Subject: robot vacuum and mop for next year's range

Hello,

We sell household appliances under our own brand and have them made under contract. Customers with pets and mixed floors want one robot that vacuums carpet and hard floors, mops the hard ones and maps the home by lidar. We plan 300,000 a year at a factory cost of no more than 110 dollars.

It must pass under furniture with 110 mm of clearance and turn round in a 400 mm gap. Its rigid body may be 390 mm across and weigh 4.5 kg empty. It should hold 400 ml of dirt and 300 ml of water, reach 5,500 Pa of suction and drive at 0.25 m/s or more. Thresholds go up to 20 mm.

Our cordless range runs on 14.4 V, so please keep to that. Rated power is 59 W, and a charge should last an hour at that power.

It has to work with the dock we already sell. The dock presses two sprung contacts, 74 mm apart, against the robot's underside, 125 mm ahead of its turning centre and 10 mm above the floor. They supply 20 V at 1.2 A.

The robot must not fall down stairs. It must notice when it touches something ahead or on either side, or wedges itself under a sofa. Owners should be able to empty it, wash the mop and clear wound hair without tools. It must pass IEC 60335-2-2, and any laser must be class 1 under IEC 60825-1.

The contract maker is a general appliance factory with casting, machining, presswork, plastics, rubber, finishing and electronics assembly, and the usual suppliers of motors, cells, textiles and hardware nearby.

Regards,
Product management

---

**What the robot has to carry and push**

I budget 3.7 kg empty. A full bin and tank add 4.5 N, so about 41 N stands on the floor. I allow 10 N of drag on carpet, or 5 N a wheel. Three cases shape the rest: a 20 mm threshold, a full tank behind the axle, and hair in everything that turns.

**A round body, because of the 400 mm gap**

A D-shaped body reaches corners better. At the allowed 390 mm width, with its flat front 195 mm ahead of the axle, its corners swing on a radius of 195 × √2 = 276 mm and need a 552 mm gap. A round body with its wheels on the diameter turns within about 356 mm. I take 353 × 350 mm and let a soft side brush of 70 mm radius sweep the corners.

The battery lies across the front, and the bin and tank across the rear. The rollers sit between the wheels, the fan is behind the left wheel and the water pump behind the right.

**One box for dirt and water, drawn out backward**

A bin that lifts out would drag its inlet seal across the opening. One that slides in from the rear presses the seal face on. The filter's side is a 4° wedge, so its gasket rubs only over about the last 12 mm. The dirt room measures 108 × 89 × 51 mm, about 490 ml. The tank behind it has about 7,500 mm² of floor under the same height, roughly 365 ml after the ramp and draft.

That water weighs 3.6 N and sits some 145 mm behind the axle, a tail-down moment of about 520 N·mm. A 10 mm roller under the tank therefore carries the tail, and two 30° skids lead it over thresholds.

**Wheels that follow the floor**

Each 70 mm wheel hangs on an arm pivoted 60.9 mm ahead of its axle. It swings 26°, so it drops 60.9 × sin 26° = 27 mm. A 20 N spring pulls 29 mm above the pivot and gives 20 × 29 / 60.9 = 9.5 N at the floor, before the wheel's own weight. Much more would lift an empty robot off its arm stops.

A bought gearmotor on a separate bracket would work, but the cost aim favours a plain brushed 385 motor and moulded gears in a case that is itself the arm. Three stages of 12 to 46 teeth give 56.3 to 1. At 0.3 m/s the wheel turns at 82 rpm and the motor at 4,600 rpm, about half its 9,500.

Carpet needs 5 N × 0.035 m = 0.18 N·m a wheel against 0.2 rated. If a wheel wedges, the 0.8 N·m peak puts 0.8 / 3.83 / 0.0042 = 50 N on the last pinion's teeth. That is about 54 MPa over 4.4 mm of face (form factor 0.3), under acetal's yield of some 65 MPa only while cool. For warm teeth, the current limit or face width must still be worked out.

**Two rubber rollers on a floating deck**

One bristle roller is cheaper, but hair winds into bristles and has to be cut out. I use two rubber-flapped rollers, 27 mm in diameter and 160 mm long, which turn against each other. The wheel wells leave about 205 mm between their walls, and the roller gears take part of that.

The same 385 motor size, pinion and cluster gear as in the wheels drive them through two idlers at 7 to 1. At 1,150 rpm and 0.045 N·m they take 5.4 W from a 12 W motor. The deck hinges 52 mm ahead of the rollers' middle and moves from −3° to 4°, which is 6.4 mm of float. A snap-on guard with two pinch latches frees both rollers by hand.

**Suction from a 55 mm impeller**

At 32,000 rpm the rim runs at π × 0.055 × 533 = 92 m/s. With ρu² at 10,200 Pa, 5,500 Pa needs a pressure coefficient of 0.54, which is reasonable for a small blower. A 45 mm impeller would need 39,000 rpm. The blower is bought with its driver and sits on a foam ring. Its exhaust leaves through a duct with a foam pad in its mouth, and then the left grille.

**Seeing over the body, and feeling what it can't see**

The body stops at 81 mm, and only the lidar turret rises to 96.5 mm. A contactless power and data coupler fills the middle of the turntable, so the lidar motor stands 52 mm aside and drives by a round belt at 6 to 1. The head turns at 300 rpm.

A sofa edge between those two heights meets only the turret. Its cap is therefore hinged low and ahead, and tips 1.3° onto a switch when pressed from above or knocked from ahead.

The bumper covers the front half and moves 4 mm back. Two pegs in V notches centre it and turn a side push rearward, so two switches cover the front and both sides. Four cliff sensors watch for stairs. A wheel-drop switch trips only in the last 6° of the arm's swing, so a 20 mm threshold doesn't set it off.

**What 300,000 a year asks of the pieces**

At a 40 s cycle, one cavity makes a year's chassis in 3,300 hours, so nearly everything is moulded. Most body parts are ABS, usually with 2 to 3 mm walls and 0.6° of draft. The bin is polycarbonate, the gears acetal, and the gear covers that carry the suspension springs are glass-filled nylon. Slides or shut-off blades form most undercuts. Thread-forming screws go straight into bosses and save inserts.

Roller cores are cut from extruded tube. Contacts and leaf springs are stamped, and gaskets are die cut. Motors, blower, pump, sensors, bearings, filter and battery are bought.

**Power and wiring**

Eight 18650 cells give 14.4 V × 5.2 Ah = 75 Wh, or 76 minutes at 59 W. The pack has a protection board and thermistor and sits behind a 12 A fuse. One main board spans the front above the battery, with sockets at both ends. A driver like the wheels', of 0.57 ohm, would reach an estimated 140 °C of its 150 °C when the rollers run on carpet. Theirs therefore has 0.2 ohm, at some extra cost. With the same cooling in 60 °C air it reaches about 60 + 80 × 0.2 / 0.57 = 88 °C, to be measured, and a jam must still stop it within seconds. Looms run beside the wheel housings, and the moving arms and deck have slack in theirs. The water hoses stay low, 22 to 27 mm above the floor.

**Order of assembly and service**

The chassis takes its welded intake cover, contacts and caster first. Then come the wheel arms with their housings, the side brush drive, pump and fan, and the roller deck from below. The board, the lidar and the bin follow. Eight screws from below close the top shell. The bumper is hung and screwed to its strip. The battery goes in under a cover with six screws, and last come rollers, guard, side brush and mop.

**Check against the brief**

- Volume: the processes suit 300,000 a year.
- Size: met, 353 × 350 × 96.5 mm for 390 across and 110 high, turning within about 356 mm of 400, soft brush aside.
- Mass: 3.7 kg is a budget against 4.5; the pieces' weights must still be added up.
- Dirt and water: met, about 490 and 365 ml against 400 and 300.
- Suction: not shown. The blower is sized for 5,500 Pa shut off, so leaks leave less at the rollers. A stronger blower must make that up, helped by a closer throat seal; to be tested.
- Speed: met, 0.3 m/s against 0.25, at half the motor's speed.
- Voltage and power: 14.4 V met. 14.4 V × 4.1 A = 59 W is a budget with no margin: beside the fan's 2.8 A, the loads must still be summed.
- Running time: 76 minutes from the rated capacity; to be tested.
- Thresholds: missed at a crawl. A 35 mm wheel radius meets a square 20 mm edge 65° from upright and would need a friction of 2.1. I estimate a run-up of 0.2 m/s, to be tested. The bumper's lower edge is itself 20 mm up, so it has no margin. The controller takes thresholds at the full 0.3 m/s, but the bumper's edge, the front skid behind it, which also ends at 20 mm, and the bumper's strip and chassis ledge close above must rise by an amount still to be worked out, though lower obstacles then pass under the bumper.
- Dock: met, contacts 74 mm apart, 125 mm ahead, 9.8 mm up. From its 20 V at 1.2 A, the charger gives the pack 1 A, up to 16.8 V.
- Stairs, touch and wedging: sensors provided, but no cliff sensor looks down at the rear, so reversing must stay short; to be tested. The controller reverses only over floor that its lidar position shows it has just crossed, and otherwise turns on the spot. From its dock it can only back out, even when put there by hand. It does so by 300 mm at most, and the instructions keep stairs at least 1 m away from the docked robot.
- No tools: met for bin, mop, rollers and side brush; the pull on the caster's pin is still to be worked out; missed at the drive wheels, which don't come off. The tail roller's pin needs an estimated 70 N to snap out, too much for fingertips on a 10 mm roller. Its seats need slit jaws like the caster's, not in the model yet; to be tested. A screw in the side brush would call for a screwdriver, so the brush snaps on: two ridges in its TPU socket, 2 mm wide, catch 0.2 mm deep in grooves in the motor's square. Squeezing 2 × 3 mm of TPU (about 40 MPa) by 0.2 of its 3 mm takes at most 16 N a ridge, and less because the socket's wall is free to give outward. On 30° flanks with a friction of 0.4, a hand therefore pulls the brush off with no more than 2 × 16 × 1.27 = 41 N. Its motor loads a snagged tip with at most 0.1 / 0.07 = 1.4 N, but the drive wheels can drag on it with up to 0.8 / 0.035 = 23 N each. Its hold is to be tested on carpet, also with a tip caught while the robot drives on. Removable wheels would need a new axle, hub and gear case, whose boss reaches 8 mm into the wheel: may hair there be cut out with scissors?
- Standards: to be tested. The ranging head and the obstacle sensor are both ordered as laser class 1.
- Cost: not costed against the 110 dollars; a priced parts list must come before the moulds. A shared motor size, shared gears, moulded arms and screws without inserts serve it.

Some weak spots stay open. The mop doesn't lift, so it comes off for carpet: does that suit you, or must it lift? The seats of gear pins, bushes and lidar bearing are short, and their grip must be worked out. The spring's horn may creep, and the lid's hinge arms dislike a hard push when open; both need thicker sections. The felt seals are barely squeezed and should be thicker, the throat seal leaves a 0.3 mm running gap to the deck, and the mop's barbs need trials.

The model that follows doesn't have the raised bumper, strip, ledge and front skid yet, nor removable wheels. Please hold its release until the reversing rule and the rollers' motor driver are proved, since a fall or overheating could hurt someone. The bumper with its strip and ledge, the front skid, the side brush's hold, the tail roller's seats, the blower, the last pinions' teeth, the weak spots above and your answers on the wheels and the mop must be settled before the moulds are cut.

design.py (build123d, millimetres) builds the pieces and their assembly, and ends with product, the parts list, where each made piece names the folder of its shop programs. Its other words: bodies: what moves as one, the first standing still; joins: how the copies of a body hold; joints: a tree, each at 0 in the pose drawn; stops: copies that meet at the end of a range; couples: gears, screws, belts and cables; followers: pushed along until they touch; rolls: how it runs on the floor; springs: their two ends; cables: drawn only; order: each copy with the way it comes from, and how far; show: about six seconds of the product at work; along: threaded on before the wire is fixed; bends: pressed aside as the other moves; limbs: a latch, tab or flap that bends as part of its piece; carries: the load of its use; yearly: how many are made in a year; spec: the ratings, loads, sizes and flows of such a product; drives: what moves each axis. Part 1 of 4:

FILE: design.py
"""Robot vacuum and mop with lidar. It drives toward -y, +x is its left side, the origin lies on the floor under the wheel axle."""

import functools
import math

from build123d import *


# Mouldings and screws
WALL = 2
DRAFT, LAND = 0.6, 2.8
FILLET, ROUND = WALL / 2, 1.5 * WALL  # inside and outside corners between walls
SHUT_OFF = 3.5  # lean of the faces on which the two halves of a mould close
GATE_RELIEF = 0.6  # room for the vestige of a gate
SLOT_PLAY = 0.5  # of two pins that locate a moulding, the second lies in a slot this much longer than wide
PILOT_S, CLEAR_S, BOSS_S = 1.7, 2.5, 5  # for thread-forming screws 2.2
PILOT_L, CLEAR_L, BOSS_L = 2.3, 3.2, 6.2  # for thread-forming screws 2.9
PILOT_XS = 1.6  # for thread-forming screws 2
GASKET_T = 2.2  # soft open-cell foam, 20 kPa when squeezed by a third
SIDES = (1, -1)  # left, right

# Body
RADIUS = 175
HEIGHT = 96.5
TOP = 81
BELLY = 12
FLOOR, BAY_FLOOR = BELLY + 3.4, BELLY + WALL
BELLY_R, STEP_R, RAMP_KNEE, RAMP_TOP = 147, 160, (156, 15.5), 20.2  # the ramp round the belly
SILL, SKID_R, SKID_HALF = 20, 169.6, 33  # the highest threshold, and the skid that leads the caster over it
LEDGE = 23.5
LEDGE_TOP = LEDGE + WALL
LEDGE_R, LEDGE_NOSE_R, LEDGE_NOSE_A, LEDGE_REAR_R = 170.1, 171.1, 50, 171.8  # its edge stops the bumper, from the side and from ahead
RIM_R, RIM_TOP, RIM_CREST = 162.5, 35, 69.5
RIM_RIBS = [s * a for a in (20, 22, 24, 33, 35, 37, 71, 73) for s in SIDES]
TOWERS = [(s * x, y) for x, y in ((42, -147.5), (95, -121), (86, 34), (108.5, 124)) for s in SIDES]
TOWER_TOP, TOWER_D = 66, 13
COVER_R, COVER_HALF, COVER_REAR, COVER_T = 145, 104.6, 40, 2.3
COVER_SCREWS = [(s * x, y) for x, y in ((66, -121.5), (17, -66), (75, 33)) for s in SIDES]

# Top shell and lid
NOSE = -3  # centre of the bumper, the shell's front and the lid
SHELL_R = 155.8
SHELL_BREAK, SHELL_BEVEL = 76, 20  # where the edge chamfer starts, and its angle
SKIRT_FOOT, SKIRT_FRONT = 22, 11
FLANGE_R, FLANGE_HALF, FLANGE = 165, 163.5, (70, 72.2)
VENT_Y, VENT_Z, VENT_PITCH, VENT_H, VENTS = (18, 53), 34.5, 6, (3, 1.4), 7  # the slots taper toward the rear
LID_T, SHELL_T = 3, 3
TRAY = TOP - LID_T
CEILING, ROOF = TRAY - SHELL_T, TOP - SHELL_T
LID_R, LID_REAR, LID_CORNER, LID_GAP = 152.3, 90, 68, 0.45
HINGE_Y, HINGE_Z, HINGE_X, HINGE_T, HINGE_PIN = 102, 74.5, 72.7, 5, 4
LID_OPEN = 100
SCOOP_A, SCOOP_W, SCOOP_Z = -65, 30, 76.8  # finger scoop under the lid's right edge
MAGNET, MAGNET_D, MAGNET_T = (0, -143), 6, 1.5  # a pair holds the lid shut with 3 N
HINGE_FOOT, HINGE_KEY, HINGE_NECK, HINGE_HUB = 52, 4, 8, 6.4
RETAINER_T, RETAINER_Z, RETAINER_SCREW = 1.52, HINGE_Z - HINGE_PIN / 2 - 0.1, 14
PEEP = (-62, 62, 33, 77)  # opening over the bin's hatch
KEYS_Y, KEYS_L, KEYS_W, KEY_MID, KEY_GAP = -120, 68, 17, 20, 0.4
KEY_PITCH, KEY_PEG = 21, (9, 7, 1.4)
KEY_BOARD_Z, KEY_BOARD_T, KEY_SCREW_X = 68, 1.2, 41.5
TACT_H = 4.3

# Bumper
BUMPER_FOOT, BUMPER_TOP, BAND_TOP = 20, 80, 30
BUMPER_ARC = 92
BUMPER_TRAVEL, BUMPER_SWAY = 4, 2  # to the rear and to each side
BUMPER_PEG, BUMPER_PEG_D, VEE = (163.2, -32), 3.2, 40  # two pegs lie in V notches, which centre the bumper and turn a side push rearward
BUMPER_SECTION = [(172.2, BUMPER_FOOT), (173.6, BUMPER_FOOT), (RADIUS, 21.6), (174.9, BAND_TOP - 0.6), (174.2, BAND_TOP + 0.8), (173.7, 74.5), (172, BUMPER_TOP - 0.3),
                  (171.4, BUMPER_TOP), (170.4, BUMPER_TOP - 0.2), (168, 77.5), (165, 75.8), (161, 74.5), (161, 72.5), (165.7, 73.9), (169.1, 75.8), (170.4, 76.6), (171.6, 74)]
COLUMNS, COLUMN_R, COLUMN_D = [s * a for a in (28, 55, 86) for s in SIDES], 169.3, 4.4
STRIP, STRIP_R = (20.4, 23.2), (163, 172)
WINDOW_W, WINDOW_H, WINDOW_Z, WINDOW_CORNER = 64, 29, 52.5, 4
FIELD_TOP, FIELD_HALF, FIELD_FOOT_HALF, FIELD_DEPTH = 70.5, 37, 61, 0.6  # the sunk field round the window
WALL_EYE = (-28, 48)  # the wall sensor's opening, y and z
LEAF_T, LEAF_W, LEAF_Y, LEAF_Z, LEAF_SCREW = 0.38, 7, -165.5, 30.3, 7
LEAF_ROOT, LEAF_ARM, LEAF_TIP, LEAF_SET, LEAF_TURN, LEAF_BEND = (2.5, 13), 34, 5, 3.6, 32, 3
BUMP_SWITCH_A, BUMP_SWITCH_R = 45.4, 164.6  # the levers rest on the bumper, 48 degrees off the nose
SWITCH_PITCH, SWITCH_T, LEVER_HINGE, LEVER_L, LEVER_LIFT, LEVER_HELD = 6.5, 5.8, (-5.4, 5.3), 13.5, 15, 2

# Lidar
LIDAR_Y, LIDAR_TURN = -39, 20
CAP_R, CAP_SLOT, CAP_RING_R, CAP_POST, CAP_CORNER = 35.3, (80.7, 88.5), 37, 3.8, 1.5
OPENING_R, TRIM_R, TRIM_SEAT = 40, 43.3, 1.3
CAP_PIVOT, CAP_PIN, CAP_ARM_X, CAP_SWING = (-53, 73), 3.4, (16, 21), 1.3  # hinged low and ahead: a press from above and a knock from ahead both tip it onto its switch
CAP_SEATS = [(s * 30, 31) for s in SIDES]  # its springs and stops
CAP_SCREWS = [(s * 26.5, LIDAR_Y + CAP_PIVOT[0] + 4.1) for s in SIDES]
CAP_SWITCH, CAP_TAPPET = (-42, 36), (-42, 39, 69.8)
LIDAR_Z = 58  # underside of its base
LIDAR_SCREWS = [(s * x, y) for x, y in ((26, -66.5), (50, 23.4)) for s in SIDES]
BELT_Z, BELT_D, BELT_SPAN, PULLEY_D, TABLE_D = 63.6, 1.5, 52, 10, 60
TABLE_Z, HOOD_R, HOOD_TOP = 70, 31.5, 92
HEAD_SCREW, HEAD_EAR = 22.7, 5
CODE_R, CODE_T, CODE_TOP, CODE_TEETH = 22.7, 1.4, 65.5, 15  # the ring that gives the head its angle; one tooth of half the width is the zero

# Gears, greased
MODULE, PINION, WHEEL_TEETH, IDLER, SHIFT = 0.7, 12, 46, 22, 0.3
STAGE = MODULE * (PINION + WHEEL_TEETH) / 2
GEAR_W, PINION_W, PIN = 4, 5, 3
MOTOR_D, MOTOR_L, MOTOR_SCREW = 27.7, 37.8, 8  # 385 can: boss 10, two M2.5 at 16
SHAFT_D, SHAFT_FLAT = 2.3, 0.85
GATE_R = 4.3  # where the gears are gated

# Drive wheels
WHEEL_R, TYRE_W, TRACK, HUB_R, LUGS = 35, 16, 230, 29, 20
ARM = 3 * STAGE
DROP = 26
CASE_X, CASE_H, CASE_R, CASE_NOSE = 125, 16.5, 17.4, 10.8
CASE_SCREWS = [(x, s * y) for x, y in ((4, 12), (78.6, 9)) for s in SIDES]
JOURNAL_R, TRUNNION_R = 15.5, 4
WELL = (105, 146, -78, 37)
HOUSING_TOP, HUMP_TOP = 57.3, 74
HOUSING_SCREWS = [(97.7, 32), (155.3, -9), (126, -85.3)]
SENSOR_FOOT, CRADLE_L, CRADLE_RIB = 8, 7, 1.5  # the wall sensor's foot lies between two ribs on the right housing
HORN_X, HORN_W, SPRING_Z, SPRING_REAR = 141.5, 8, 64, 29
HORN_HEAD, HORN_PEG, HORN_PEG_D = (-14, -7), (-10, 24.5), 4  # the horn leans forward, so that the spring's lever grows as the wheel drops
LOOM_FORK, LOOM_Z = (99, 22), 72  # holds the rear looms under the shell
SIDE_WAY, SIDE_WAY_Z = [(149.2, -53), (149.2, -77), (144, -82), (128, -82)], (46, 50)  # the side looms run round the housing below its roof, clear of horn and spring
AXLE_D, AXLE_L = 5, 36.3

CASTER_Y, TRAIL, CASTER_R, CASTER_W, FORK_R, FORK_TOP = -137, 8, 12, 18, 20.5, 32
STEM_D, STEM_BOSS_TOP = 5, 44
CASTER_TURN = -90
CASTER_PIN_L = 24
CASTER_BARB, TAIL_BARB = 0.2, 0.1  # on each jaw of the seats that the rollers' pins snap into
JAW_T, JAW_L, JAW_SLIT = 1.8, 5, 1  # the front jaws of the caster's seats are slit free up to this height above the pin
TAIL_Y, TAIL_R, TAIL_W, TAIL_PIN_L = 155, 5, 10, 14  # a small roller under the tank carries the tail
TAIL_FOOT, TAIL_RAMP, TAIL_SKID_T = 1.2, 30, 1.5  # two skids lead the tail over a threshold and onto its roller

# Roller deck
ROLLER_R, ROLLER_Y, ROLLER_HALF, FLAPS, FLAP_TWIST = 13.5, (-28, 0), 80, 6, 40
CORE_D, PEG = 16, 5
DECK = (-97.3, 85, -45, 17)
DECK_FOOT, DECK_TOP, CHIMNEY_TOP, CHIMNEY_R = 5.5, 31.5, 52.8, 82.8
DECK_PIVOT, DECK_ARM_X, DECK_PIN, FLOAT = (-66, 20), 60, 4.5, (-3, 4)
DECK_OPENING = (-99, 102, -49, 25)
DECK_LUG_X, DECK_LUG_END = 70, 24
DECK_FILLET = 0.8  # leaves the bearing block room to slide off
IDLER_PITCH = MODULE * IDLER
IDLER_Z = ROLLER_R + math.sqrt(IDLER_PITCH**2 - ((ROLLER_Y[1] - ROLLER_Y[0] - IDLER_PITCH) / 2) ** 2)
IDLERS = [(sum(ROLLER_Y) / 2 - s * IDLER_PITCH / 2, IDLER_Z) for s in SIDES]
CLUSTER_AT = (IDLERS[0][0], IDLER_Z + MODULE * (PINION + IDLER) / 2 + 0.2)
MOTOR_RISE = 24
MOTOR_AT = (CLUSTER_AT[0] + STAGE * math.cos(math.radians(MOTOR_RISE)), CLUSTER_AT[1] + STAGE * math.sin(math.radians(MOTOR_RISE)))
BOX_H, BOX_MOUNTS, BOX_SCREWS = 12.3, [(-33, 32.6), (5, 32.6)], [(-14, 8), (-15.5, 60.4), (10.6, 23)]
HOOKS = [(s * 40, DECK[2]) for s in SIDES]
GUARD_RAMP = [(-46.5, DECK_FOOT - WALL), (-60, 10.1)]  # 26 degrees, up into the bottom cover: it leads the deck over a threshold
PINCH_X, PINCH_Y, PINCH_LEG, PINCH_GAP, PINCH_TOP, PINCH_CATCH = 35, (18, 23), 1.4, 2.6, 22, (11, 13.5)  # the guard's two latches
DRIVE_BUSH, DRIVE_BUSH_GRIP = (10, 13, 3), 0.2  # the seat stays tight when the nylon case has swollen
HOOK_W, BAND_Z = 10, 15
THROAT_W, THROAT_H, THROAT_Z, THROAT_SILL, THROAT_GAP = 60, 22, 36, 16.8, 0.3
MOUTH_H, MOUTH_Z = 12, 35.3  # stays within the throat over the whole float
STUDS = [(x, THROAT_Z + s * 16) for x in (-30, -15, 0, 15, 30) for s in SIDES]

BULKHEAD = DECK_OPENING[3]
BAY_HALF, BAY_TOP, SHOULDER, TANK_HALF = 66.6, 70, 122, 100.3
BIN_FRONT, BIN_FOOT, BIN_TOP, BIN_R, BIN_T = 30, 14.2, 68, 174.4, 2.6
BIN_LEFT, BIN_RIGHT, WEDGE = 63.8, -67.05, 4  # the filter's side is a wedge: its gasket touches only over the last 12 of the stroke
FILTER_SEAT, FILTER_RIM, FILTER_GASKET_T, FILTER = 46, 1.2, 3, (34, 118.3, 17.8, 64.4)
HATCH, CATCH_FOOT = (-56, 32, 40, 90), 61
FLAP_W, FLAP_Z, FLAP_T, FLAP_ROOT, FLAP_SWING = 66, (22.5, 55), 0.5, 48, 70
FILLER, FILLER_D = (-55, 143), 16
VALVE = (-82, 22.2)  # x and z
LATCH_W, LATCH_FRONT, LATCH_Z, LATCH_SWING, LATCH_RIBS = 38, 160, 73, 2.38, 13
LATCH_PIVOT, LATCH_PIN, LATCH_TONGUE, HOOK_TOP = (100, LATCH_Z), 3, 18, 76.7
LATCH_STOP, LATCH_SPRING_Y, CATCH_Y, CATCH_Z = (0, 155.5), 166, 149.8, 75.3
LATCH_POSTS = [((s * 13, LATCH_PIVOT[0] + 4), LATCH_Z + LATCH_PIN / 2 + 0.05) for s in SIDES] + [(LATCH_STOP, LATCH_Z + WALL + 0.05)]  # place, top

FAN, FAN_R, FAN_Z, FAN_H, FAN_TURN = (110, 79.5), 34.5, 33.5, 20, 30
FAN_POSTS = [(FAN[0] + s * 24, FAN[1] - s * 33) for s in SIDES]
PORT_Y, PORT_TOP, PLENUM_R, PLENUM_LEDGE = (56, 106), 30, 16, BELLY + 6
DUCT_TOP, DUCT_T, DUCT_POST = 74.5, 1.8, (155.3, 11.5)
PUMP, PUMP_Z, PUMP_EAR, HOSE_Z, NOZZLE = (-112, 83), 24, 20, 27, (VALVE[0], 58)
BRUSH, BRUSH_R, BRUSH_TURN, BRUSH_ARMS = (-106, -102), 70, 216, 3
BRUSH_MOTOR, BRUSH_SCREWS, BRUSH_Z = (-88.5, -100), [(-115, -88.5), (-82, -117)], 24
MOP_Z, MOP_R, MOP_HALF, MOP_FRONT, MOP_T, MOP_SQUEEZE = 4, 146, 132, 46, 3, 0.3
MOP_PEGS, MOP_PEG = [(s * 40, 103) for s in SIDES], 5
MOP_NOTCH_HALF, MOP_NOTCH_Y = 11, 139  # room for the tail's skids
TAPES, TAPE, TAPE_SINK = [(58, 78), (-58, 78), (0, 125)], (100, 20, 1), 0.8
CLIP_A, WING_A, BARB_A, CLIP_TOP = (100, 127), (115, 127), (118, 124), 27.5

# Electrics
BATTERY, BATTERY_Y = (144, 37.5, 37.5), -93.75  # the cells lie from x -70 to 60; the left end holds the protection board and the socket
BATTERY_WELL, BATTERY_ROOF, BATTERY_WALL = (-72.7, 72.7, -113.2, -74.3), 49.8, 2.7
BATTERY_PLUG, BLADES = (66.5, -88), 13
PAD_X, PAD_Y, PAD_L, PAD_W, PAD_T, PAD_LEG = 37, -125, 19, 13, 0.38, 12
PAD_Z, PAD_TONGUE, PAD_EYE = 9.8, 9, (3.8, 13.4, FLOOR + 0.05)  # flush with the bottom cover; the eye's width, foot and top
BOARD_Z, BOARD_T = 57, 1.6
BOARD_OUTLINE = [(-100, -80), (-100, -111), (-87, -111), (-80, -128), (-58, -139), (58, -139), (80, -128), (87, -111), (100, -111), (100, -80)]
BOARD_SCREWS = [(s * x, y) for x, y in ((52, -120.5), (80, -84)) for s in SIDES]
SOCKETS = {"battery": (63.5, -96, 9), "pads": (63.5, -114, 2), "obstacle": (63.5, -125, 4), "left sensors": (72.5, -119, 7), "rollers": (87.5, -88, 2), "fan": (87.5, -101, 4), "left wheel": (95.5, -90, 6),
           "lidar": (-63.5, -94, 8), "keys": (-63.5, -122, 5), "right sensors": (-72.5, -118, 7), "pump": (-87.5, -88, 2), "speaker": (-87.5, -98, 3), "right wheel": (-95.5, -90, 6), "brush": (-95.5, -104.5, 2)}  # x, y, pins: no two at one end of the board are alike
SPLASH_HALF, SPLASH_TOP = 57, 65.8
CLIFF_A, CLIFF_R, CLIFF_SIDE, CLIFF, CLIFF_TOP, CLIFF_EAR = 27, 153.3, (151.6, -26), (16, 7), 30, (12.3, 0)
EYE_SCREWS, EYE_Z = [(s * 28, -147.5) for s in SIDES], 44
SPEAKER_POSTS, SPEAKER_Z = [(-155, 12), (-146.5, 52)], 38


# Sketches
def outline(*points):
    face = Face(Wire.make_polygon(points))
    return face if face.normal_at().Z > 0 else Face(Wire.make_polygon(points[::-1]))


def rect(x0, x1, y0, y1, r=0):
    with BuildSketch(mode=Mode.PRIVATE) as sketch:
        with Locations(((x0 + x1) / 2, (y0 + y1) / 2)):
            RectangleRounded(abs(x1 - x0), abs(y1 - y0), r) if r else Rectangle(abs(x1 - x0), abs(y1 - y0))
    return sketch.face()


def oblong(length, width, r=0, at=(0, 0)):
    return rect(at[0] - length / 2, at[0] + length / 2, at[1] - width / 2, at[1] + width / 2, r)


def grown(box, by):
    return box[0] - by, box[1] + by, box[2] - by, box[3] + by


def disc(d, at=(0, 0)):
    return Face(Wire.make_circle(d / 2, Plane((*at, 0))))


def discs(d, places):
    return [disc(d, at) for at in places]


def polar(r, angle, about=(0, 0)):
    return about[0] + r * math.cos(math.radians(angle)), about[1] + r * math.sin(math.radians(angle))


def on_rim(r, angle):
    """The point at this angle from straight ahead, positive to the left."""
    return polar(r, angle - 90)


def hull(*circles, grow=0):
    """The outline round circles (centre, radius) that are given counter-clockwise."""
    circles = [(c, r + grow) for c, r in circles]
    ways = [math.degrees(math.atan2(b[1] - a[1], b[0] - a[0]) - math.acos((r - s) / math.dist(a, b))) for (a, r), (b, s) in zip(circles, circles[1:] + circles[:1])]
    edges = []
    for k, (c, r) in enumerate(circles):
        sweep_by = (ways[k] - ways[k - 1]) % 360
        edges.append(Edge.make_three_point_arc(*(polar(r, ways[k - 1] + sweep_by * f, c) for f in (0, 0.5, 1))))
        after, s = circles[(k + 1) % len(circles)]
        edges.append(Edge.make_line(polar(r, ways[k], c), polar(s, ways[k], after)))
    return Face(Wire(edges))


def slot(a, b, width):
    return hull((a, width / 2), (b, width / 2))


def pin_slot(at, width):
    """Takes up the scatter along x between two moulded pin holes."""
    return slot((at[0] - SLOT_PLAY / 2, at[1]), (at[0] + SLOT_PLAY / 2, at[1]), width)


def round_corners(face, r, *near):
    face = face.faces()[0]
    return face.fillet_2d(r, [face.vertices().sort_by_distance((*at, 0))[0] for at in near])


def rooted(root, tip, width, r=FILLET):
    """A rib in plan, from the face of a wall to its tip, with a radius on both sides of its root."""
    length, half = math.dist(root, tip), width / 2
    face = rect(-r, length, -half - r, half + r) - [rect(0, 2 * length, s * half, s * (half + 4 * r), r) for s in SIDES]
    return face.faces()[0].moved(Pos(*root) * Rot(0, 0, math.degrees(math.atan2(tip[1] - root[1], tip[0] - root[0]))))


def both(face):
    """A sketch and its mirror image on the other side of the robot."""
    image = face.faces()[0].mirror(Plane.YZ)
    return [face, image if image.normal_at().Z > 0 else -image]


def gear(teeth, shift=0.0):
    """Involute teeth of 20 degrees with backlash, the first on +x."""
    pitch = MODULE * teeth / 2
    base, tip, root = pitch * math.cos(math.radians(20)), pitch + MODULE * (0.95 + shift), pitch - MODULE * (1.25 - shift)
    involute = lambda r: math.tan(math.acos(base / r)) - math.acos(base / r)
    thick = MODULE * (math.pi / 2 + 2 * shift * math.tan(math.radians(20))) - 0.06
    half = lambda r: math.degrees(thick / 2 / pitch + involute(pitch) - involute(max(r, base)))
    start, edges = max(base, root), []
    for k in range(teeth):
        a = 360 * k / teeth
        rise, fall = ([polar(r, a + way * half(r)) for r in (start, (start + tip) / 2, tip)] for way in (-1, 1))
        foot, next_foot = polar(root, a + half(root)), polar(root, a + 360 / teeth - half(root))
        edges += [Edge.make_three_point_arc(*rise), Edge.make_line(rise[-1], fall[-1]), Edge.make_three_point_arc(*fall[::-1]), Edge.make_line(foot, next_foot)]
        if start > root:
            edges += [Edge.make_line(fall[0], foot), Edge.make_line(next_foot, polar(start, a + 360 / teeth - half(start)))]
    return Face(Wire(edges))


# Features
def prisms(sketch, start, end, draft=DRAFT, plane=Plane.XY, r=0):
    """The sketch drawn from start to end along the plane's normal, narrowing by the draft; r rounds the edges of its end."""
    solids = []
    for face in [f for part in (sketch if isinstance(sketch, list) else [sketch]) for f in part.faces()]:
        solid = Solid.extrude(face.moved(Pos(0, 0, start)), (0, 0, end - start))
        if draft:
            solid = solid.draft([f for f in solid.faces() if abs(f.normal_at().Z) < 0.5], Plane((0, 0, start), z_dir=(0, 0, end - start)), draft)
        if r:
            solid = solid.fillet(r, solid.edges().group_by(Axis.Z)[-1 if end > start else 0])
        solids.append(solid.moved(plane.location))
    return solids


def prism(sketch, start, end, draft=DRAFT, plane=Plane.XY, r=0):
    return prisms(sketch, start, end, draft, plane, r)[0]


def pad(sketch, start, end, draft=DRAFT, plane=Plane.XY, r=0):
    add(prisms(sketch, start, end, draft, plane, r))


def pocket(sketch, start, end, draft=DRAFT, plane=Plane.XY, r=0):
    add(prisms(sketch, start, end, draft, plane, r), mode=Mode.SUBTRACT)


def holes(d, places, start, end, plane=Plane.XY):
    pocket(discs(d, places), start, end, 0, plane)


def pilots(d, places, mouth, end):
    pocket(discs(d + 0.05, places), mouth, end)


def seat(d, at, shoulder, mouth):
    """A bore that grips on a land next to its shoulder and opens toward its mouth."""
    land = shoulder + math.copysign(LAND, mouth - shoulder)
    holes(d, [at], shoulder, land)
    pocket(disc(d, at), land, mouth, -2)


def spun(section, at=(0, 0), arc=None):
    """A section (r, z) revolved about an upright axis; arc: from and to, in degrees from straight ahead."""
    first, last = arc or (180, 540)
    solid = Solid.revolve(Face(Wire.make_polygon([(r, 0, z) for r, z in section])), last - first, Axis.Z)
    return solid.moved(Pos(*at) * Rot(0, 0, first - 90))


def crowned(solid, axis, r):
    """The solid with its two top edges along the axis rounded."""
    return solid.fillet(r, solid.edges().filter_by(axis).group_by(Axis.Z)[-1])


def corners(solid, inside=False):
    """The solid's sharp outside edges, or its sharp inside ones."""
    sides = {}
    for face in solid.faces():
        for edge in face.edges():
            sides.setdefault(edge, []).append((face.normal_at(edge @ 0.5), edge % 0.5))
    turn = lambda a, b: a[0].cross(b[0]).dot(a[1]) * (-1 if inside else 1)
    return ShapeList(edge for edge, pair in sides.items() if len(pair) == 2 and turn(*pair) > 0.3)


def rounded(solid, r, open_at):
    """The solid with its outside edges rounded, but for those of its open side, at this z."""
    return solid.fillet(r, [edge for edge in corners(solid) if abs((edge @ 0.5).Z - open_at) > 0.01])


SIDE = Plane.YZ  # sketch in y and z, drawn along +x
FRONT = Plane.XZ  # sketch in x and z, drawn along -y


# Top shell, lid and keys
def lid_outline(grow=0.0):
    """A half circle in front, two corner arcs and a long rear arc, all tangent."""
    a, b = LID_R - LID_CORNER, LID_REAR - NOSE
    long_r = (a * a + b * b - LID_CORNER**2) / (2 * (b - LID_CORNER))
    meet = math.degrees(math.atan2(long_r - b, a))
    side, bend, end = (polar(LID_CORNER + grow, meet * f, (a, NOSE)) for f in (0, 0.5, 1))
    flip = lambda p: (-p[0], p[1])
    arcs = [(flip(side), (0, NOSE - LID_R - grow), side), (side, bend, end), (end, (0, LID_REAR + grow), flip(end)), (flip(end), flip(bend), flip(side))]
    return Face(Wire([Edge.make_three_point_arc(*arc) for arc in arcs]))


def shell_outline(inset=0.0):
    """The small half circle behind the bumper runs out into the full radius of the rear."""
    front, rear, y = SHELL_R - inset, RADIUS - inset, SKIRT_FRONT + inset
    inner, outer = math.sqrt(front**2 - (y - NOSE) ** 2), math.sqrt(rear**2 - y * y)
    face = Face(Wire([Edge.make_three_point_arc((-inner, y), (0, NOSE - front), (inner, y)), Edge.make_line((inner, y), (outer, y)),
                      Edge.make_three_point_arc((outer, y), (0, rear), (-outer, y)), Edge.make_line((-outer, y), (-inner, y))]))
    face = round_corners(face, 6 - inset, (outer, y), (-outer, y))
    return round_corners(face, 10 + inset, (inner, y), (-inner, y))


def key_outline(grow=0.0):
    return slot((-(KEYS_L - KEYS_W) / 2, KEYS_Y), ((KEYS_L - KEYS_W) / 2, KEYS_Y), KEYS_W + 2 * grow)


@functools.cache
def shell_skin():
    """The top shell's outside as one solid, down to the foot of its skirt."""
    with BuildPart() as skin:
        pad(shell_outline(), SKIRT_FOOT, SHELL_BREAK, 0.55)
        pad(skin.faces().sort_by(Axis.Z)[-1].moved(Pos(0, 0, -SHELL_BREAK)), SHELL_BREAK, TOP, SHELL_BEVEL)
        add(spun([(RADIUS + 1, SHELL_BREAK - 3), (RADIUS + 1, TOP + 1), (RADIUS - 3.5, TOP + 1)]), mode=Mode.SUBTRACT)  # the chamfer is wider at the rear
        pad(disc(2 * FLANGE_R) & rect(-FLANGE_HALF, FLANGE_HALF, -RADIUS, SKIRT_FRONT + 1.5), FLANGE[0], FLANGE[1], 0)
        pocket(lid_outline(LID_GAP), TRAY, TOP + 1, 0)
    return skin.part


def vent_slots(side):
    slots = [hull(*[((y + s * h / 2, VENT_Z + k * VENT_PITCH), h / 2) for s, y, h in zip(SIDES, VENT_Y, VENT_H)]) for k in range(VENTS)]
    return prisms(slots, side * 160, side * 200, 0, SIDE)


def clip_window(side):
    return prisms(rect(on_rim(RADIUS, BARB_A[0])[1] - 1.5, on_rim(RADIUS, BARB_A[1])[1] + 1, 24.2, 27), side * 137, side * 200, 0, SIDE)


def front_opening():
    """The bumper closes the shell's front."""
    return prism(disc(2 * FLANGE_R) & rect(-RADIUS, RADIUS, -RADIUS, SKIRT_FRONT + 3.9), FLANGE[0], SKIRT_FOOT - 1, -SHUT_OFF)


def tank_mouth():
    return prism(rect(-TANK_HALF - 0.5, TANK_HALF + 0.5, SHOULDER, RADIUS + 25), SKIRT_FOOT - 1, CEILING, 0)


def lid_edge(x):
    """How far the shell's edge behind the lid lies ahead of the hinge."""
    return HINGE_Y - (lid_outline(LID_GAP) & rect(x, x + 0.01, 0, RADIUS)).bounding_box().max.Y


CAP_SADDLE = CAP_PIVOT[1] - CAP_PIN / 2 - 0.05


def make_top_shell():
    retainers = [(s * HINGE_X, HINGE_Y + RETAINER_SCREW) for s in SIDES]
    key_screws = [(s * KEY_SCREW_X, KEYS_Y) for s in SIDES]
    half = HINGE_T / 2 + 0.3
    with BuildPart() as shell:
        add(shell_skin())
        room = prism(shell_outline(SHELL_T), SKIRT_FOOT, ROOF, 0.55) - spun([(RADIUS, SHELL_BREAK - 5.5), (RADIUS, TOP), (RADIUS - 5, TOP)])
        add(room - prism(lid_outline(LID_GAP + 3.2), CEILING, TOP, 0), mode=Mode.SUBTRACT)
        add([front_opening(), tank_mouth()], mode=Mode.SUBTRACT)
        pocket(rect(-LATCH_W / 2 - 0.4, LATCH_W / 2 + 0.4, LATCH_FRONT - 0.4, RADIUS + 8, 5), CEILING - 1, TOP + 1, 0)
        pad(discs(BOSS_L + 0.3, TOWERS[:6]), CEILING + 0.5, TOWER_TOP)
        pad(discs(BOSS_L + 0.3, TOWERS[6:]), TOP - 1.5, TOWER_TOP)
        holes(PILOT_L, TOWERS, TOWER_TOP, TOWER_TOP + 9.5)
        pad(discs(BOSS_S, key_screws), CEILING + 0.5, KEY_BOARD_Z + KEY_BOARD_T)
        holes(PILOT_S, key_screws, KEY_BOARD_Z, CEILING + 0.5)
        pad(rect(-6, 6, CATCH_Y, CATCH_Y + 1.6), TOP - 1.5, CATCH_Z, 0)  # the latch's catch
        cap_y, cap_z = LIDAR_Y + CAP_PIVOT[0], CAP_PIVOT[1]  # saddles of the turret cap, closed by screw heads
        pad(both(rect(CAP_ARM_X[1] + 0.25, 30, cap_y - 4.3, cap_y + 4.3)) + discs(BOSS_S + 0.4, CAP_SCREWS), CEILING + 0.5, CAP_SADDLE)
        pocket(slot((cap_y, cap_z), (cap_y, cap_z - 6), CAP_PIN + 0.2), -31, 31, 0, SIDE)
        holes(PILOT_S, CAP_SCREWS, CAP_SADDLE, CEILING + 1.5)
        holes(MAGNET_D + 0.1, [MAGNET], TRAY - MAGNET_T - 0.1, TRAY)
        pocket(oblong(SCOOP_W, 14, 4, (0, -SHELL_R)).moved(Pos(0, NOSE) * Rot(0, 0, SCOOP_A)), SCOOP_Z, TOP + 1, -10)
        lugs = [rect(s * HINGE_X + t * half, s * HINGE_X + t * (half + 2.2), HINGE_Y - 4, HINGE_Y + 4) for s in SIDES for t in SIDES]
        pad(lugs + discs(BOSS_L + 0.2, retainers), TOP - 1.5, RETAINER_Z)
        pocket(slot((HINGE_Y, HINGE_Z), (HINGE_Y, HINGE_Z - 6), HINGE_PIN + 0.2), -HINGE_X - half - 3, HINGE_X + half + 3, 0, SIDE)
        holes(PILOT_L, retainers, RETAINER_Z, TOP - 1.55)
        pocket([rect(s * HINGE_X - half, s * HINGE_X + half, HINGE_Y - HINGE_FOOT - 4, HINGE_Y - 15) for s in SIDES], CEILING - 1, ROOF, 0)
        pocket([disc(2 * OPENING_R, (0, LIDAR_Y)), key_outline(0.3), rect(*PEEP, 6)], CEILING - 1, TRAY + 0.1, 0)
        add([cutter for s in SIDES for cutter in vent_slots(s) + clip_window(s)], mode=Mode.SUBTRACT)
    return shell.part


def make_lid():
    with BuildPart() as lid:
        pad(lid_outline(), TOP - 0.8, TOP, 0)
        pad(lid_outline(), TOP - 0.8, TRAY, 40)  # the undercut edge lifts clear of the shell
        pad([oblong(HINGE_T, 1.4, 0, (s * HINGE_X, HINGE_Y - HINGE_FOOT + HINGE_KEY)) for s in SIDES], TRAY, TRAY - 1, 0)  # locates the hinge arms
        holes(2 * TRIM_R + 0.1, [(0, LIDAR_Y)], TRAY + TRIM_SEAT, TOP)
        pocket([disc(2 * OPENING_R + 2.9, (0, LIDAR_Y)), key_outline(0.4)], TRAY, TOP, 0)
        pocket(key_outline(0.4), TOP - 0.7, TOP, -50)  # bevel round the keys
        holes(MAGNET_D + 0.1, [MAGNET], TRAY, TRAY + MAGNET_T + 0.1)
    return lid.part


def make_turret_ring():
    with BuildPart() as ring:
        add(spun([(OPENING_R, GATE_RELIEF), (OPENING_R + 1.4, GATE_RELIEF), (OPENING_R + 1.4, TRIM_SEAT), (TRIM_R, TRIM_SEAT), (TRIM_R, LID_T), (TRIM_R - 0.6, LID_T), (OPENING_R, TRIM_SEAT + 0.2)]))
    return ring.part


def make_hinge_arm():
    edge, rise = lid_edge(HINGE_X + HINGE_T / 2), ROOF - HINGE_Z
    inner = math.hypot(edge, TOP - HINGE_Z) + 0.6
    reach = inner + HINGE_NECK / 2
    stop = math.degrees(math.atan2(rise, edge) - math.asin(HINGE_HUB / 2 / math.hypot(edge, rise)) - math.asin((HINGE_NECK - HINGE_HUB) / 2 / reach))
    leg = 180 + LID_OPEN - stop  # the leg meets the shell when the lid is open
    lid = TRAY - HINGE_Z
    with BuildPart() as arm:
        neck = (disc(2 * (inner + HINGE_NECK)) - disc(2 * inner)) & outline((0, 0), (0, lid), (-60, lid), (-60, -60), polar(60, leg))
        foot = outline((-HINGE_FOOT, lid), (-HINGE_FOOT, lid - 2.5), (-inner - 1, lid - 11), (-inner - 1, lid))
        pad([neck, hull(((0, 0), HINGE_HUB / 2), (polar(reach, leg), HINGE_NECK / 2)), foot], -HINGE_T / 2, HINGE_T / 2, 0)
        pad(disc(HINGE_PIN), -HINGE_T / 2 - 2.5, HINGE_T / 2 + 2.5, 0)
        holes(1.6, [(0, 0)], -HINGE_T - 1, HINGE_T + 1)
        pocket(oblong(1.6, 2, 0, (HINGE_KEY - HINGE_FOOT, lid)), -HINGE_T, HINGE_T, 0)
    return arm.part


def retainer_outline():
    half = HINGE_T / 2 + 0.4
    face = rect(-half - 2.4, half + 2.4, -3, RETAINER_SCREW + 4.5, 1) - rect(-half, half, -5, 4.7, 1)
    return face.faces()[0]


def make_hinge_retainer():
    with BuildPart() as plate:
        pad(retainer_outline(), 0, RETAINER_T, 0)
        holes(CLEAR_L, [(0, RETAINER_SCREW)], 0, RETAINER_T)
    return plate.part


def key_shapes(grow=0.0):
    strip = key_outline(grow).moved(Pos(0, -KEYS_Y))
    cut = KEY_MID / 2 - KEY_GAP / 2
    return (strip & rect(-cut - grow, cut + grow, -20, 20)).faces()[0], (strip & rect(cut + KEY_GAP - grow, KEYS_L, -20, 20)).faces()[0]


def make_middle_key():
    with BuildPart() as key:
        pad(key_shapes()[0], 0, LID_T - 0.1, 0)
        chamfer(key.edges().group_by(Axis.Z)[-1], 0.3)
        pocket(oblong(*KEY_PEG[:2], 2), 0, KEY_PEG[2], 0)
    return key.part


def make_end_key():
    with BuildPart() as key:
        pad(key_shapes()[1], 0, LID_T - 0.1, 0)
        chamfer(key.edges().group_by(Axis.Z)[-1], 0.3)
        pocket(oblong(*KEY_PEG[:2], 2, (KEY_PITCH, 0)), 0, KEY_PEG[2], 0)
    return key.part


def make_key_mat():
    middle, end = key_shapes(-0.6)
    high = CEILING - KEY_BOARD_Z - KEY_BOARD_T
    with BuildPart() as mat:
        pad(oblong(KEYS_L + 7, KEYS_W + 8, 5), 0, high, 1)
        pocket(oblong(KEYS_L + 3, KEYS_W + 4, 3), 0, high - 1, 1)
        pad([middle, *both(end)], high, high + SHELL_T, 0)
        pad([oblong(KEY_PEG[0] + 0.5, KEY_PEG[1] + 0.5, 2, (k * KEY_PITCH, 0)) for k in (-1, 0, 1)], high + SHELL_T, high + SHELL_T + KEY_PEG[2] - 0.1, 0)
        pad(discs(4, [(k * KEY_PITCH, 0) for k in (-1, 0, 1)]), high - 1, TACT_H + 0.2, 0)
    return mat.part


# Bumper, about its own centre
def field_outline():
    foot, knee = BAND_TOP + 0.8, FIELD_FOOT_HALF - 7
    half = [(FIELD_FOOT_HALF + 2, foot), (knee, foot + 8), (FIELD_HALF, FIELD_TOP)]
    face = outline(*half, *[(-x, z) for x, z in half[::-1]])
    return round_corners(round_corners(face, 11, half[2], (-FIELD_HALF, FIELD_TOP)), 25, half[1], (-knee, foot + 8))


def window_cutters(depth=FIELD_DEPTH):
    skin = spun([(0, BAND_TOP), (174.2 - depth, BAND_TOP), (173.7 - depth, 74.5), (0, 74.5)])
    field = prism(field_outline(), 150, 200, 0, FRONT) - skin
    return [field, prism(oblong(WINDOW_W, WINDOW_H, WINDOW_CORNER, (0, WINDOW_Z)), 165, 200, 0, FRONT)]


def window_bevel():
    """A frame round the window, sunk once more."""
    return window_cutters(FIELD_DEPTH + 0.4)[0] & prism(oblong(WINDOW_W + 2.4, WINDOW_H + 2.4, WINDOW_CORNER + 1.2, (0, WINDOW_Z)), 165, 200, 0, FRONT)


def wall_eye():
    return prism(oblong(16, 7, 3, (WALL_EYE[0] - NOSE, WALL_EYE[1])), -166, -200, 0, SIDE)


def behind_bumper():
    """Trims the bumper's two ends, with draft."""
    return prism(rect(-200, 200, on_rim(RADIUS, BUMPER_ARC)[1] - 0.3, 200), BUMPER_TOP + 1, BUMPER_FOOT - 1)


def make_bumper():
    columns = [on_rim(COLUMN_R, a) for a in COLUMNS]
    with BuildPart() as bumper:
        add(spun(BUMPER_SECTION, arc=(-BUMPER_ARC - 1, BUMPER_ARC + 1)))
        fillet(corners(bumper.part, inside=True).sort_by(Axis.Z)[-1], FILLET)  # under the lip
        pad(discs(COLUMN_D, columns), STRIP[1], 76.5, -0.5)
        pad([oblong(1.2, 2.2, 0, (0, -171.6)).moved(Rot(0, 0, a)) for a in COLUMNS], STRIP[1], 75, -0.5)
        holes(PILOT_S, columns, STRIP[1], STRIP[1] + 7)
        add([*window_cutters(), wall_eye(), behind_bumper()], mode=Mode.SUBTRACT)
        add(window_bevel(), mode=Mode.SUBTRACT)
        end = on_rim(RADIUS, BUMPER_ARC)[1] - 0.2
        pocket(rect(end - 3, end + 2, BUMPER_TOP - 2.9, BUMPER_TOP + 2) - disc(6, (end - 3, BUMPER_TOP - 2.9)), -RADIUS, RADIUS, 0, SIDE)  # round top corners
    return bumper.part


def make_sensor_window():
    (low_r, low), (high_r, high) = BUMPER_SECTION[0], BUMPER_SECTION[-1]
    sheet = lambda a, b: spun([(low_r + a, low), (low_r + b, low), (high_r + b, high), (high_r + a, high)], arc=(-20, 20))
    with BuildPart() as pane:
        add(sheet(-1.5, 0) & prism(oblong(WINDOW_W + 6, WINDOW_H + 5, WINDOW_CORNER + 2, (0, WINDOW_Z)), 150, RADIUS, 0, FRONT))
        add(sheet(-1, 0.4) & prism(oblong(WINDOW_W - 0.2, WINDOW_H - 0.2, WINDOW_CORNER, (0, WINDOW_Z)), 150, RADIUS, 0, FRONT))
    return pane.part


def make_bumper_strip():
    columns = [on_rim(COLUMN_R, a) for a in COLUMNS]
    with BuildPart() as strip:
        add(spun([(STRIP_R[0], STRIP[0]), (STRIP_R[1], STRIP[0]), (STRIP_R[1], STRIP[1]), (STRIP_R[0], STRIP[1])], arc=(-BUMPER_ARC + 0.5, BUMPER_ARC - 0.5)))
        pad(both(disc(BUMPER_PEG_D, (BUMPER_PEG[0], BUMPER_PEG[1] - NOSE))), STRIP[1], LEDGE_TOP + 0.3, 0)
        pad(both(disc(BUMPER_PEG_D, (BUMPER_PEG[0], BUMPER_PEG[1] - NOSE))), LEDGE_TOP + 0.3, LEDGE_TOP + 1.1, 35)
        pocket([slot(at, on_rim(RADIUS, a), 4.8) for at, a in zip(columns, COLUMNS)], STRIP[0], STRIP[1] - 1.3, 0)
        holes(CLEAR_S, columns, *STRIP)
    return strip.part


def leaf_path():
    """The centres of the leaf's two bends, and the heading of the arm between them."""
    heading, at = -LEAF_SET, (LEAF_ROOT[1], 0)
    centre = polar(LEAF_BEND + LEAF_T, -90, at)
    arm = polar(LEAF_BEND + LEAF_T, 90 + heading, centre)
    knee = polar(LEAF_BEND, 90 + heading, polar(LEAF_ARM, heading, arm))
    return centre, knee, heading


def make_bumper_spring():
    centre, knee, heading = leaf_path()
    with BuildPart() as leaf:
        with BuildSketch(Plane.XY.offset(-LEAF_W / 2)):
            with BuildLine():
                for r, s, y in ((LEAF_BEND + LEAF_T, LEAF_BEND, 0), (LEAF_BEND, LEAF_BEND + LEAF_T, -LEAF_T)):
                    first = [polar(r, 90 + heading * f, centre) for f in (0, 0.5, 1)]
                    second = [polar(s, heading - 90 + LEAF_TURN * f, knee) for f in (0, 0.5, 1)]
                    Line((LEAF_ROOT[0], y), first[0])
                    ThreePointArc(*first)
                    Line(first[2], second[0])
                    ThreePointArc(*second)
                    tip = Line(second[2], polar(LEAF_TIP, heading + LEAF_TURN, second[2]))
                Line((LEAF_ROOT[0], 0), (LEAF_ROOT[0], -LEAF_T))
                Line(tip @ 1, polar(LEAF_T, heading + LEAF_TURN + 90, tuple(tip @ 1)))
            make_face()
        extrude(amount=LEAF_W)
        holes(CLEAR_S, [(LEAF_SCREW, 0)], -1, 1, FRONT)
    return leaf.part


# Turret cap, about the lidar's axis
def cap_posts():
    """The three posts, which run out into the slot's round corners."""
    low, high = CAP_SLOT
    y = on_rim(CAP_R - 1, 120)[1]
    half = CAP_POST / 2
    post = lambda at: rect(at - half - CAP_CORNER, at + half + CAP_CORNER, low - 1, high + 1) - [rect(at + s * half, at + s * 20, low, high, CAP_CORNER) for s in SIDES]
    return [prism(post(0), 20, 40, 0, FRONT), *[prism(post(y), s * 20, s * 40, 0, SIDE) for s in SIDES]]


def make_turret_cap():
    low, high = CAP_SLOT
    foot, inner = CEILING - WALL, CAP_R - WALL
    *tappet, tappet_z = CAP_TAPPET
    with BuildPart() as cap:
        add(spun([(0, HEIGHT), (CAP_R - 1.7, HEIGHT), (CAP_R - 0.2, HEIGHT - 1.7), (CAP_R, high + 0.2), (CAP_RING_R - 0.6, low - 0.2), (CAP_RING_R, low - 1.2),
                  (CAP_RING_R + 0.1, foot), (inner + 0.3, foot), (inner, HEIGHT - 2.8), (inner - 0.8, HEIGHT - WALL), (0, HEIGHT - WALL)]))
        add(prism(disc(2 * OPENING_R - 2), low, high, 0) - cap_posts(), mode=Mode.SUBTRACT)  # the lidar looks out between the posts
        tabs = [slot(tuple(0.8 * v for v in at), at, 9.2) - disc(2 * CAP_R) for at in CAP_SEATS]
        pad([*tabs, slot(CAP_SEATS[1], tuple(tappet), 7)], foot, CEILING, 0)
        pad([disc(8.8, at) - disc(6.4, at) for at in CAP_SEATS], foot, foot - 2, 0)  # cups for the springs
        pad(disc(3, tappet), foot, tappet_z)
        arms = both(rect(*CAP_ARM_X, CAP_PIVOT[0] - 2.5, -20) - disc(2 * CAP_R - 2))
        pad(arms, foot, CEILING - 0.2, 0)
        pad(arms, foot, foot - 2, 0)
        for s in SIDES:
            pad(disc(CAP_PIN, CAP_PIVOT), s * CAP_ARM_X[1], s * 30, 0, SIDE)
    return cap.part


# Latch of the bin and tank
def make_latch():
    top, half, face = TOP - 0.3, LATCH_W / 2, CATCH_Y - 0.12
    button = round_corners(rect(-half, half, LATCH_FRONT, RADIUS) & disc(2 * (BIN_R - 2.4)), 4.6, (half, LATCH_FRONT), (-half, LATCH_FRONT))
    hollow = rect(-half + 1.6, half - 1.6, LATCH_FRONT + 1.6, RADIUS, 3) & disc(2 * (BIN_R - 4))
    with BuildPart() as latch:
        pad(button, LATCH_Z, top)
        pad(rect(-LATCH_TONGUE / 2, LATCH_TONGUE / 2, LATCH_PIVOT[0] - 2.5, LATCH_FRONT + 1.4, 1), LATCH_Z, LATCH_Z + WALL, 0)  # a lever on trunnions
        pad(disc(LATCH_PIN, LATCH_PIVOT), -15, 15, 0, SIDE)
        pad(outline((face, LATCH_Z + WALL), (face, HOOK_TOP), (face - 0.6, HOOK_TOP), (face - 3.6, LATCH_Z + WALL)), -5, 5, 0, SIDE)  # the hook, with its lead-in
        pocket(hollow, LATCH_Z, top - WALL)
        pad(disc(3.6, (0, LATCH_SPRING_Y)), top - WALL, top - WALL - 2, 0)
        holes(BOSS_S + 0.6, [LATCH_STOP], LATCH_Z, LATCH_Z + WALL)
        pitch = (LATCH_W - 4) / LATCH_RIBS
        pocket([oblong(1, 30, 0, ((k - LATCH_RIBS / 2) * pitch, LATCH_SPRING_Y)) for k in range(LATCH_RIBS + 1)], top - 0.4, top, 0)  # grip
    return latch.part


# Side brush, about its own axis
BRUSH_UNDERSIDE = [(0, 5.5), (12, 5.5), (14, 6.4), (26, 6.4), (33, 4.4), (45, 1.7), (58, -0.2), (BRUSH_R + 1, -0.3)]  # the floor bends the tips up


def brush_snap(sink=0.0):
    """Sections (x, z) of the two ridges in the brush's socket, or, sunk a little, of the grooves that they snap into."""
    return both(outline(*[(x - sink, z) for x, z in ((3.25, 10.6), (2.8, 11.4), (2.8, 11.7), (3.25, 12.5))]))


def make_side_brush():
    upper = [(BRUSH_R + 1, 2.2), (58, 2.4), (45, 4.2), (34, 6.5), (33, 7.5), (26, 9.5), (0, 9.5)]
    blade = outline((8, -2.2), (33, -1.8), (33.5, -1.1), (BRUSH_R, -1.6), (BRUSH_R, 1.6), (33.5, 1.1), (33, 1.8), (8, 2.2))
    with BuildPart() as brush:
        pad([disc(24)] + [blade.moved(Rot(0, 0, 360 * k / BRUSH_ARMS)) for k in range(BRUSH_ARMS)], -1, 10, 0)
        add(spun(BRUSH_UNDERSIDE + upper), mode=Mode.INTERSECT)
        pad(disc(12), 9, 14)
        pocket(oblong(6.1, 6.1), 14, 9, 0)  # keyed on the gearmotor's square
        pad(brush_snap(), -1, 1, 0, FRONT)  # the owner pulls the brush off to clear hair
    return brush.part


# Caster, about its swivel axis
FORK_UNDERSIDE = [(0, 5.5), (12, 6), (17, 8), (FORK_R - 0.3, 12.5)]


def keyhole(y, z, foot, barb):
    """A seat that a pin snaps into from below, with its lead-in."""
    throat = PIN / 2 - barb
    mouth = [(y + s * half, high) for s in SIDES for half, high in ((throat, z), (throat, z - 1.4), (PIN / 2 + 0.3, z - 2.6), (PIN / 2 + 0.4, foot))[::s]]
    return (disc(PIN + 0.04, (y, z)) + outline(*mouth)).faces()[0]

def make_caster_fork():
    half, roof = CASTER_W / 2 + 0.5, 2 * CASTER_R + 1.2
    front = TRAIL - CASTER_R - 1.2
    end, jaw = CASTER_PIN_L / 2 + 0.15, TRAIL - PIN / 2 + CASTER_BARB + 0.1
    slits = rect(-end, end, jaw - JAW_T - JAW_SLIT, jaw + JAW_SLIT) - rect(JAW_SLIT - end, end - JAW_SLIT, jaw - JAW_T, jaw)
    with BuildPart() as fork:
        add(spun([*FORK_UNDERSIDE, (FORK_R, roof + WALL), (0, roof + WALL)]))
        room = spun([(0, 7.3), (11.6, 7.8), (15.9, 9.5), (FORK_R - 2, 13.1), (FORK_R - 1.7, roof + WALL), (0, roof + WALL)])
        cheeks = [prism(rect(-half - 2.2, half + 2.2, front - 2.2, 30, ROUND + 0.5), 5, roof + 3), prism(oblong(CASTER_PIN_L + 2.8, PIN + 3.4, 0, (0, TRAIL)), 5, CASTER_R + 3),
                  prism(oblong(CASTER_PIN_L + 3.4, JAW_T + 2 * JAW_SLIT + 3, 0, (0, jaw - JAW_T / 2)), 5, CASTER_R + JAW_L + 1.5)]
        add(room - cheeks, mode=Mode.SUBTRACT)
        pad(disc(9.4), roof + WALL, FORK_TOP + 1.8)
        pocket(rect(-half - 0.2, half + 0.2, front - 0.2, 30, FILLET + 0.5), 5, roof, r=FILLET)
        holes(STEM_D - 0.05, [(0, 0)], STEM_FOOT, FORK_TOP + WALL)
        pocket(keyhole(TRAIL, CASTER_R, 4, CASTER_BARB), -end, end, 0, SIDE)  # the owner prises the roller out to clear hair
        pocket(slits, CASTER_R + JAW_L, 4, -DRAFT)  # the front jaws spring aside; the roof and the rear jaws carry the load
    return fork.part


def make_caster_roller():
    half = CASTER_W / 2
    with BuildPart() as roller:
        with BuildSketch(Plane.XZ):
            with BuildLine():
                ThreePointArc((CASTER_R - 2.5, -half), (CASTER_R, 0), (CASTER_R - 2.5, half))
                Polyline((CASTER_R - 2.5, half), (1, half), (1, -half), (CASTER_R - 2.5, -half))
            make_face()
        revolve(axis=Axis.Z)
        for s in SIDES:
            pocket(disc(PIN + 0.34), s * half, 0)
            pocket(disc(2 * CASTER_R - 7.6) - disc(6.6), s * half, s * 1.2, 1)  # cored from both ends
    return roller.part


def make_tail_roller():
    half = TAIL_W / 2
    with BuildPart() as roller:
        with BuildSketch(Plane.XZ):
            with BuildLine():
                ThreePointArc((TAIL_R - 1, -half), (TAIL_R, 0), (TAIL_R - 1, half))
                Polyline((TAIL_R - 1, half), (1, half), (1, -half), (TAIL_R - 1, -half))
            make_face()
        revolve(axis=Axis.Z)
        for s in SIDES:
            pocket(disc(PIN + 0.3), s * half, 0)
    return roller.part


STEM_FOOT = 2 * CASTER_R + 2.4
STEM_GROOVE = (STEM_BOSS_TOP + 0.2, STEM_BOSS_TOP + 0.95)


def make_caster_stem():
    r, end = STEM_D / 2, STEM_BOSS_TOP + 2.4
    with BuildPart() as stem:
        add(spun([(0, STEM_FOOT), (r - 0.4, STEM_FOOT), (r, STEM_FOOT + 0.4), (r, end - 0.4), (r - 0.4, end), (0, end)]))
        pocket(disc(8) - disc(4), *STEM_GROOVE, 0)  # for an E-clip DIN 6799 4
    return stem.part


# Mop
MOP_UNDERSIDE = [(0, MOP_Z), (MOP_R, MOP_Z), (MOP_R + 4, 10.4), (STEP_R + 1, 12.5), (173, 14), (176, 16), (176.9, 19.5)]


def mop_outline(grow=0.0):
    face = disc(2 * (MOP_R + grow)) & rect(-MOP_HALF - grow, MOP_HALF + grow, MOP_FRONT - grow, RADIUS)
    face -= rect(grow - MOP_NOTCH_HALF, MOP_NOTCH_HALF - grow, MOP_NOTCH_Y + grow, RADIUS, 3 - grow)
    face = round_corners(face, 2 + grow, (MOP_NOTCH_HALF, MOP_R), (-MOP_NOTCH_HALF, MOP_R))
    return round_corners(face, 6, (MOP_HALF, MOP_FRONT), (-MOP_HALF, MOP_FRONT))


def mop_arc(side, arc):
    return arc if side > 0 else (360 - arc[1], 360 - arc[0])


MOP_BARB = [(RADIUS + 0.25, 23.95), (RADIUS - 0.8, 25)]  # holds at 45 degrees: a pull on the plate's rear edge frees it


def barb_room(side):
    """The window under a barb, wider toward the floor."""
    (first, last), top = mop_arc(side, BARB_A), MOP_BARB[1][1]
    section = [(RADIUS - 1.6 - (top - 10) * math.tan(math.radians(SHUT_OFF)), 10), (RADIUS + 0.25, 10), *MOP_BARB, (RADIUS - 1.6, top)]
    ends = outline(*[on_rim(r, a) for r, a in ((RADIUS - 8, first), (RADIUS + 8, first), (RADIUS + 8, last), (RADIUS - 8, last))])
    return spun(section, arc=(first - 1, last + 1)) & prism(ends, top + 0.5, 9, -SHUT_OFF)


def make_mop_plate():
    top = MOP_Z + MOP_T
    lip = [(172.2, 13.9), *MOP_UNDERSIDE[4:], (176.7, CLIP_TOP), (RADIUS + 0.3, CLIP_TOP), (RADIUS + 0.2, 19.4), (174.4, 17.2), (172.4, 15.9)]
    wing = [(MOP_R - 3, MOP_Z), *MOP_UNDERSIDE[1:5], (172.4, 15.9), (STEP_R + 0.7, 14.4), (MOP_R + 2.7, 12.1), (MOP_R - 1.2, top), (MOP_R - 3, top)]
    gutter, drips = (-100, 100, NOZZLE[1] - 5, NOZZLE[1] + 5), [(x, NOZZLE[1]) for x in (-90, -45, 0, 45, 90)]
    with BuildPart() as plate:
        pad(mop_outline(), MOP_Z, top, 0)
        pad([rect(*grown(gutter, 1.4), 5) - rect(*gutter, 3.6)] + [rect(s * x - 0.7, s * x + 0.7, gutter[3] + 1, 100) for x in (15, 40, 65, 90) for s in SIDES], top, BELLY)
        pad(discs(MOP_PEG + 0.1, MOP_PEGS), top, BAY_FLOOR - 0.2)  # locate it under the bin's bay
        pocket(discs(MOP_PEG - 2.6, MOP_PEGS), BAY_FLOOR - 0.2, top)
        pad(discs(5, drips), top, top + 1.5, 0)  # weirs: the gutter fills along its length before it feeds the cloth
        holes(2, drips, MOP_Z, top + 1.5)
        pocket([oblong(TAPE[0] + 1, TAPE[1] + 1, 0.5, at) for at in TAPES], MOP_Z, MOP_Z + TAPE_SINK, 0)
        for s in SIDES:
            add([spun(wing, arc=mop_arc(s, WING_A)), spun(lip, arc=mop_arc(s, CLIP_A))])
            add(spun([*MOP_BARB[::-1], (RADIUS + 1, MOP_BARB[0][1]), (RADIUS + 1, 26.8), (RADIUS + 0.2, 26.8), (RADIUS - 0.8, 25.4)], arc=mop_arc(s, BARB_A)))
        add([barb_room(s) for s in SIDES], mode=Mode.SUBTRACT)
        pocket(outline((25, 19), (56, CLIP_TOP + 0.5), (25, CLIP_TOP + 0.5)), -180, 180, 0, SIDE)  # the clips run out toward the front
    return plate.part


def make_mop_cloth():
    with BuildPart() as cloth:
        pad(mop_outline(1), 0, MOP_Z + MOP_SQUEEZE, 0)  # at its free thickness; the floor squeezes it
    return cloth.part


BELLY_SECTION = [(0, BELLY), (BELLY_R, BELLY), RAMP_KNEE, (STEP_R, RAMP_TOP), (STEP_R + 0.2, LEDGE)]
FAN_AT = Pos(*FAN) * Rot(0, 0, FAN_TURN)
OUTLET = (13.5, FAN_R, -36)  # the fan's mouth: from x to x, at y
CLIFFS = [Pos(*on_rim(CLIFF_R, s * CLIFF_A)) * Rot(0, 0, s * CLIFF_A) for s in SIDES] + [Pos(s * CLIFF_SIDE[0], CLIFF_SIDE[1]) * Rot(0, 0, 90) for s in SIDES]
BUMP_SWITCHES = [Pos(*on_rim(BUMP_SWITCH_R, BUMP_SWITCH_A), RIM_TOP + SWITCH_T) * Rot(0, 0, BUMP_SWITCH_A) * Rot(180, 0, 0),
                 Pos(*on_rim(BUMP_SWITCH_R, -BUMP_SWITCH_A), RIM_TOP) * Rot(0, 0, 180 - BUMP_SWITCH_A)]
PUMP_SCREWS = [(PUMP[0], PUMP[1] + s * PUMP_EAR) for s in SIDES]
FLOOR_RIBS = [(TOWERS[2], BOARD_SCREWS[2]), (HOUSING_SCREWS[2], BOARD_SCREWS[2]), (TOWERS[2], HOUSING_SCREWS[2])]
SWITCH_PINS = [(s * SWITCH_PITCH / 2, 0) for s in SIDES]


def placed(at, point):
    return tuple((at * Pos(*point)).position)[:2]


def mirrored(places):
    return [(s * x, y) for s in SIDES for x, y in places]


def under_belly():
    return spun([*BELLY_SECTION, (2 * RADIUS, LEDGE), (2 * RADIUS, 0), (0, 0)])


def well_outline(grow=0.0, r=FILLET):
    face = (rect(*grown(WELL, grow)) & disc(2 * (RIM_R + grow))).faces()[0]
    return face.fillet_2d(r + grow, face.vertices()) if r else face


def wedged(x, y):
    """The x at this y of a face on the filter's side that starts from x at the bin's shoulder."""
    return x - (SHOULDER - y) * math.tan(math.radians(WEDGE))


def beyond_bay(by=0.0):
    return outline((wedged(BAY_HALF + by, 0), 0), (RADIUS, 0), (RADIUS, RADIUS), (wedged(BAY_HALF + by, RADIUS), RADIUS))


def plenum_outline(grow=0.0, start=0.0):
    knee = BAY_HALF + 10
    body = hull(((knee, PORT_Y[0] + 6), 6), (FAN, PLENUM_R), ((knee, PORT_Y[1] - 6), 6), grow=grow)
    return ((body + rect(FILTER_SEAT, knee, PORT_Y[0] - grow, PORT_Y[1] + grow)) & beyond_bay(start)).faces()[0]


def port_mouth(grow=0.0):
    """Where the plenum opens into the bay; it widens toward the belly."""
    plan = (rect(0, RADIUS, PORT_Y[0] + 0.5 - grow, PORT_Y[1] - 0.5 + grow) & beyond_bay(-0.3 - grow)) - beyond_bay(1.5 + grow)
    return prism(plan, PORT_TOP, BELLY - 1, -SHUT_OFF)
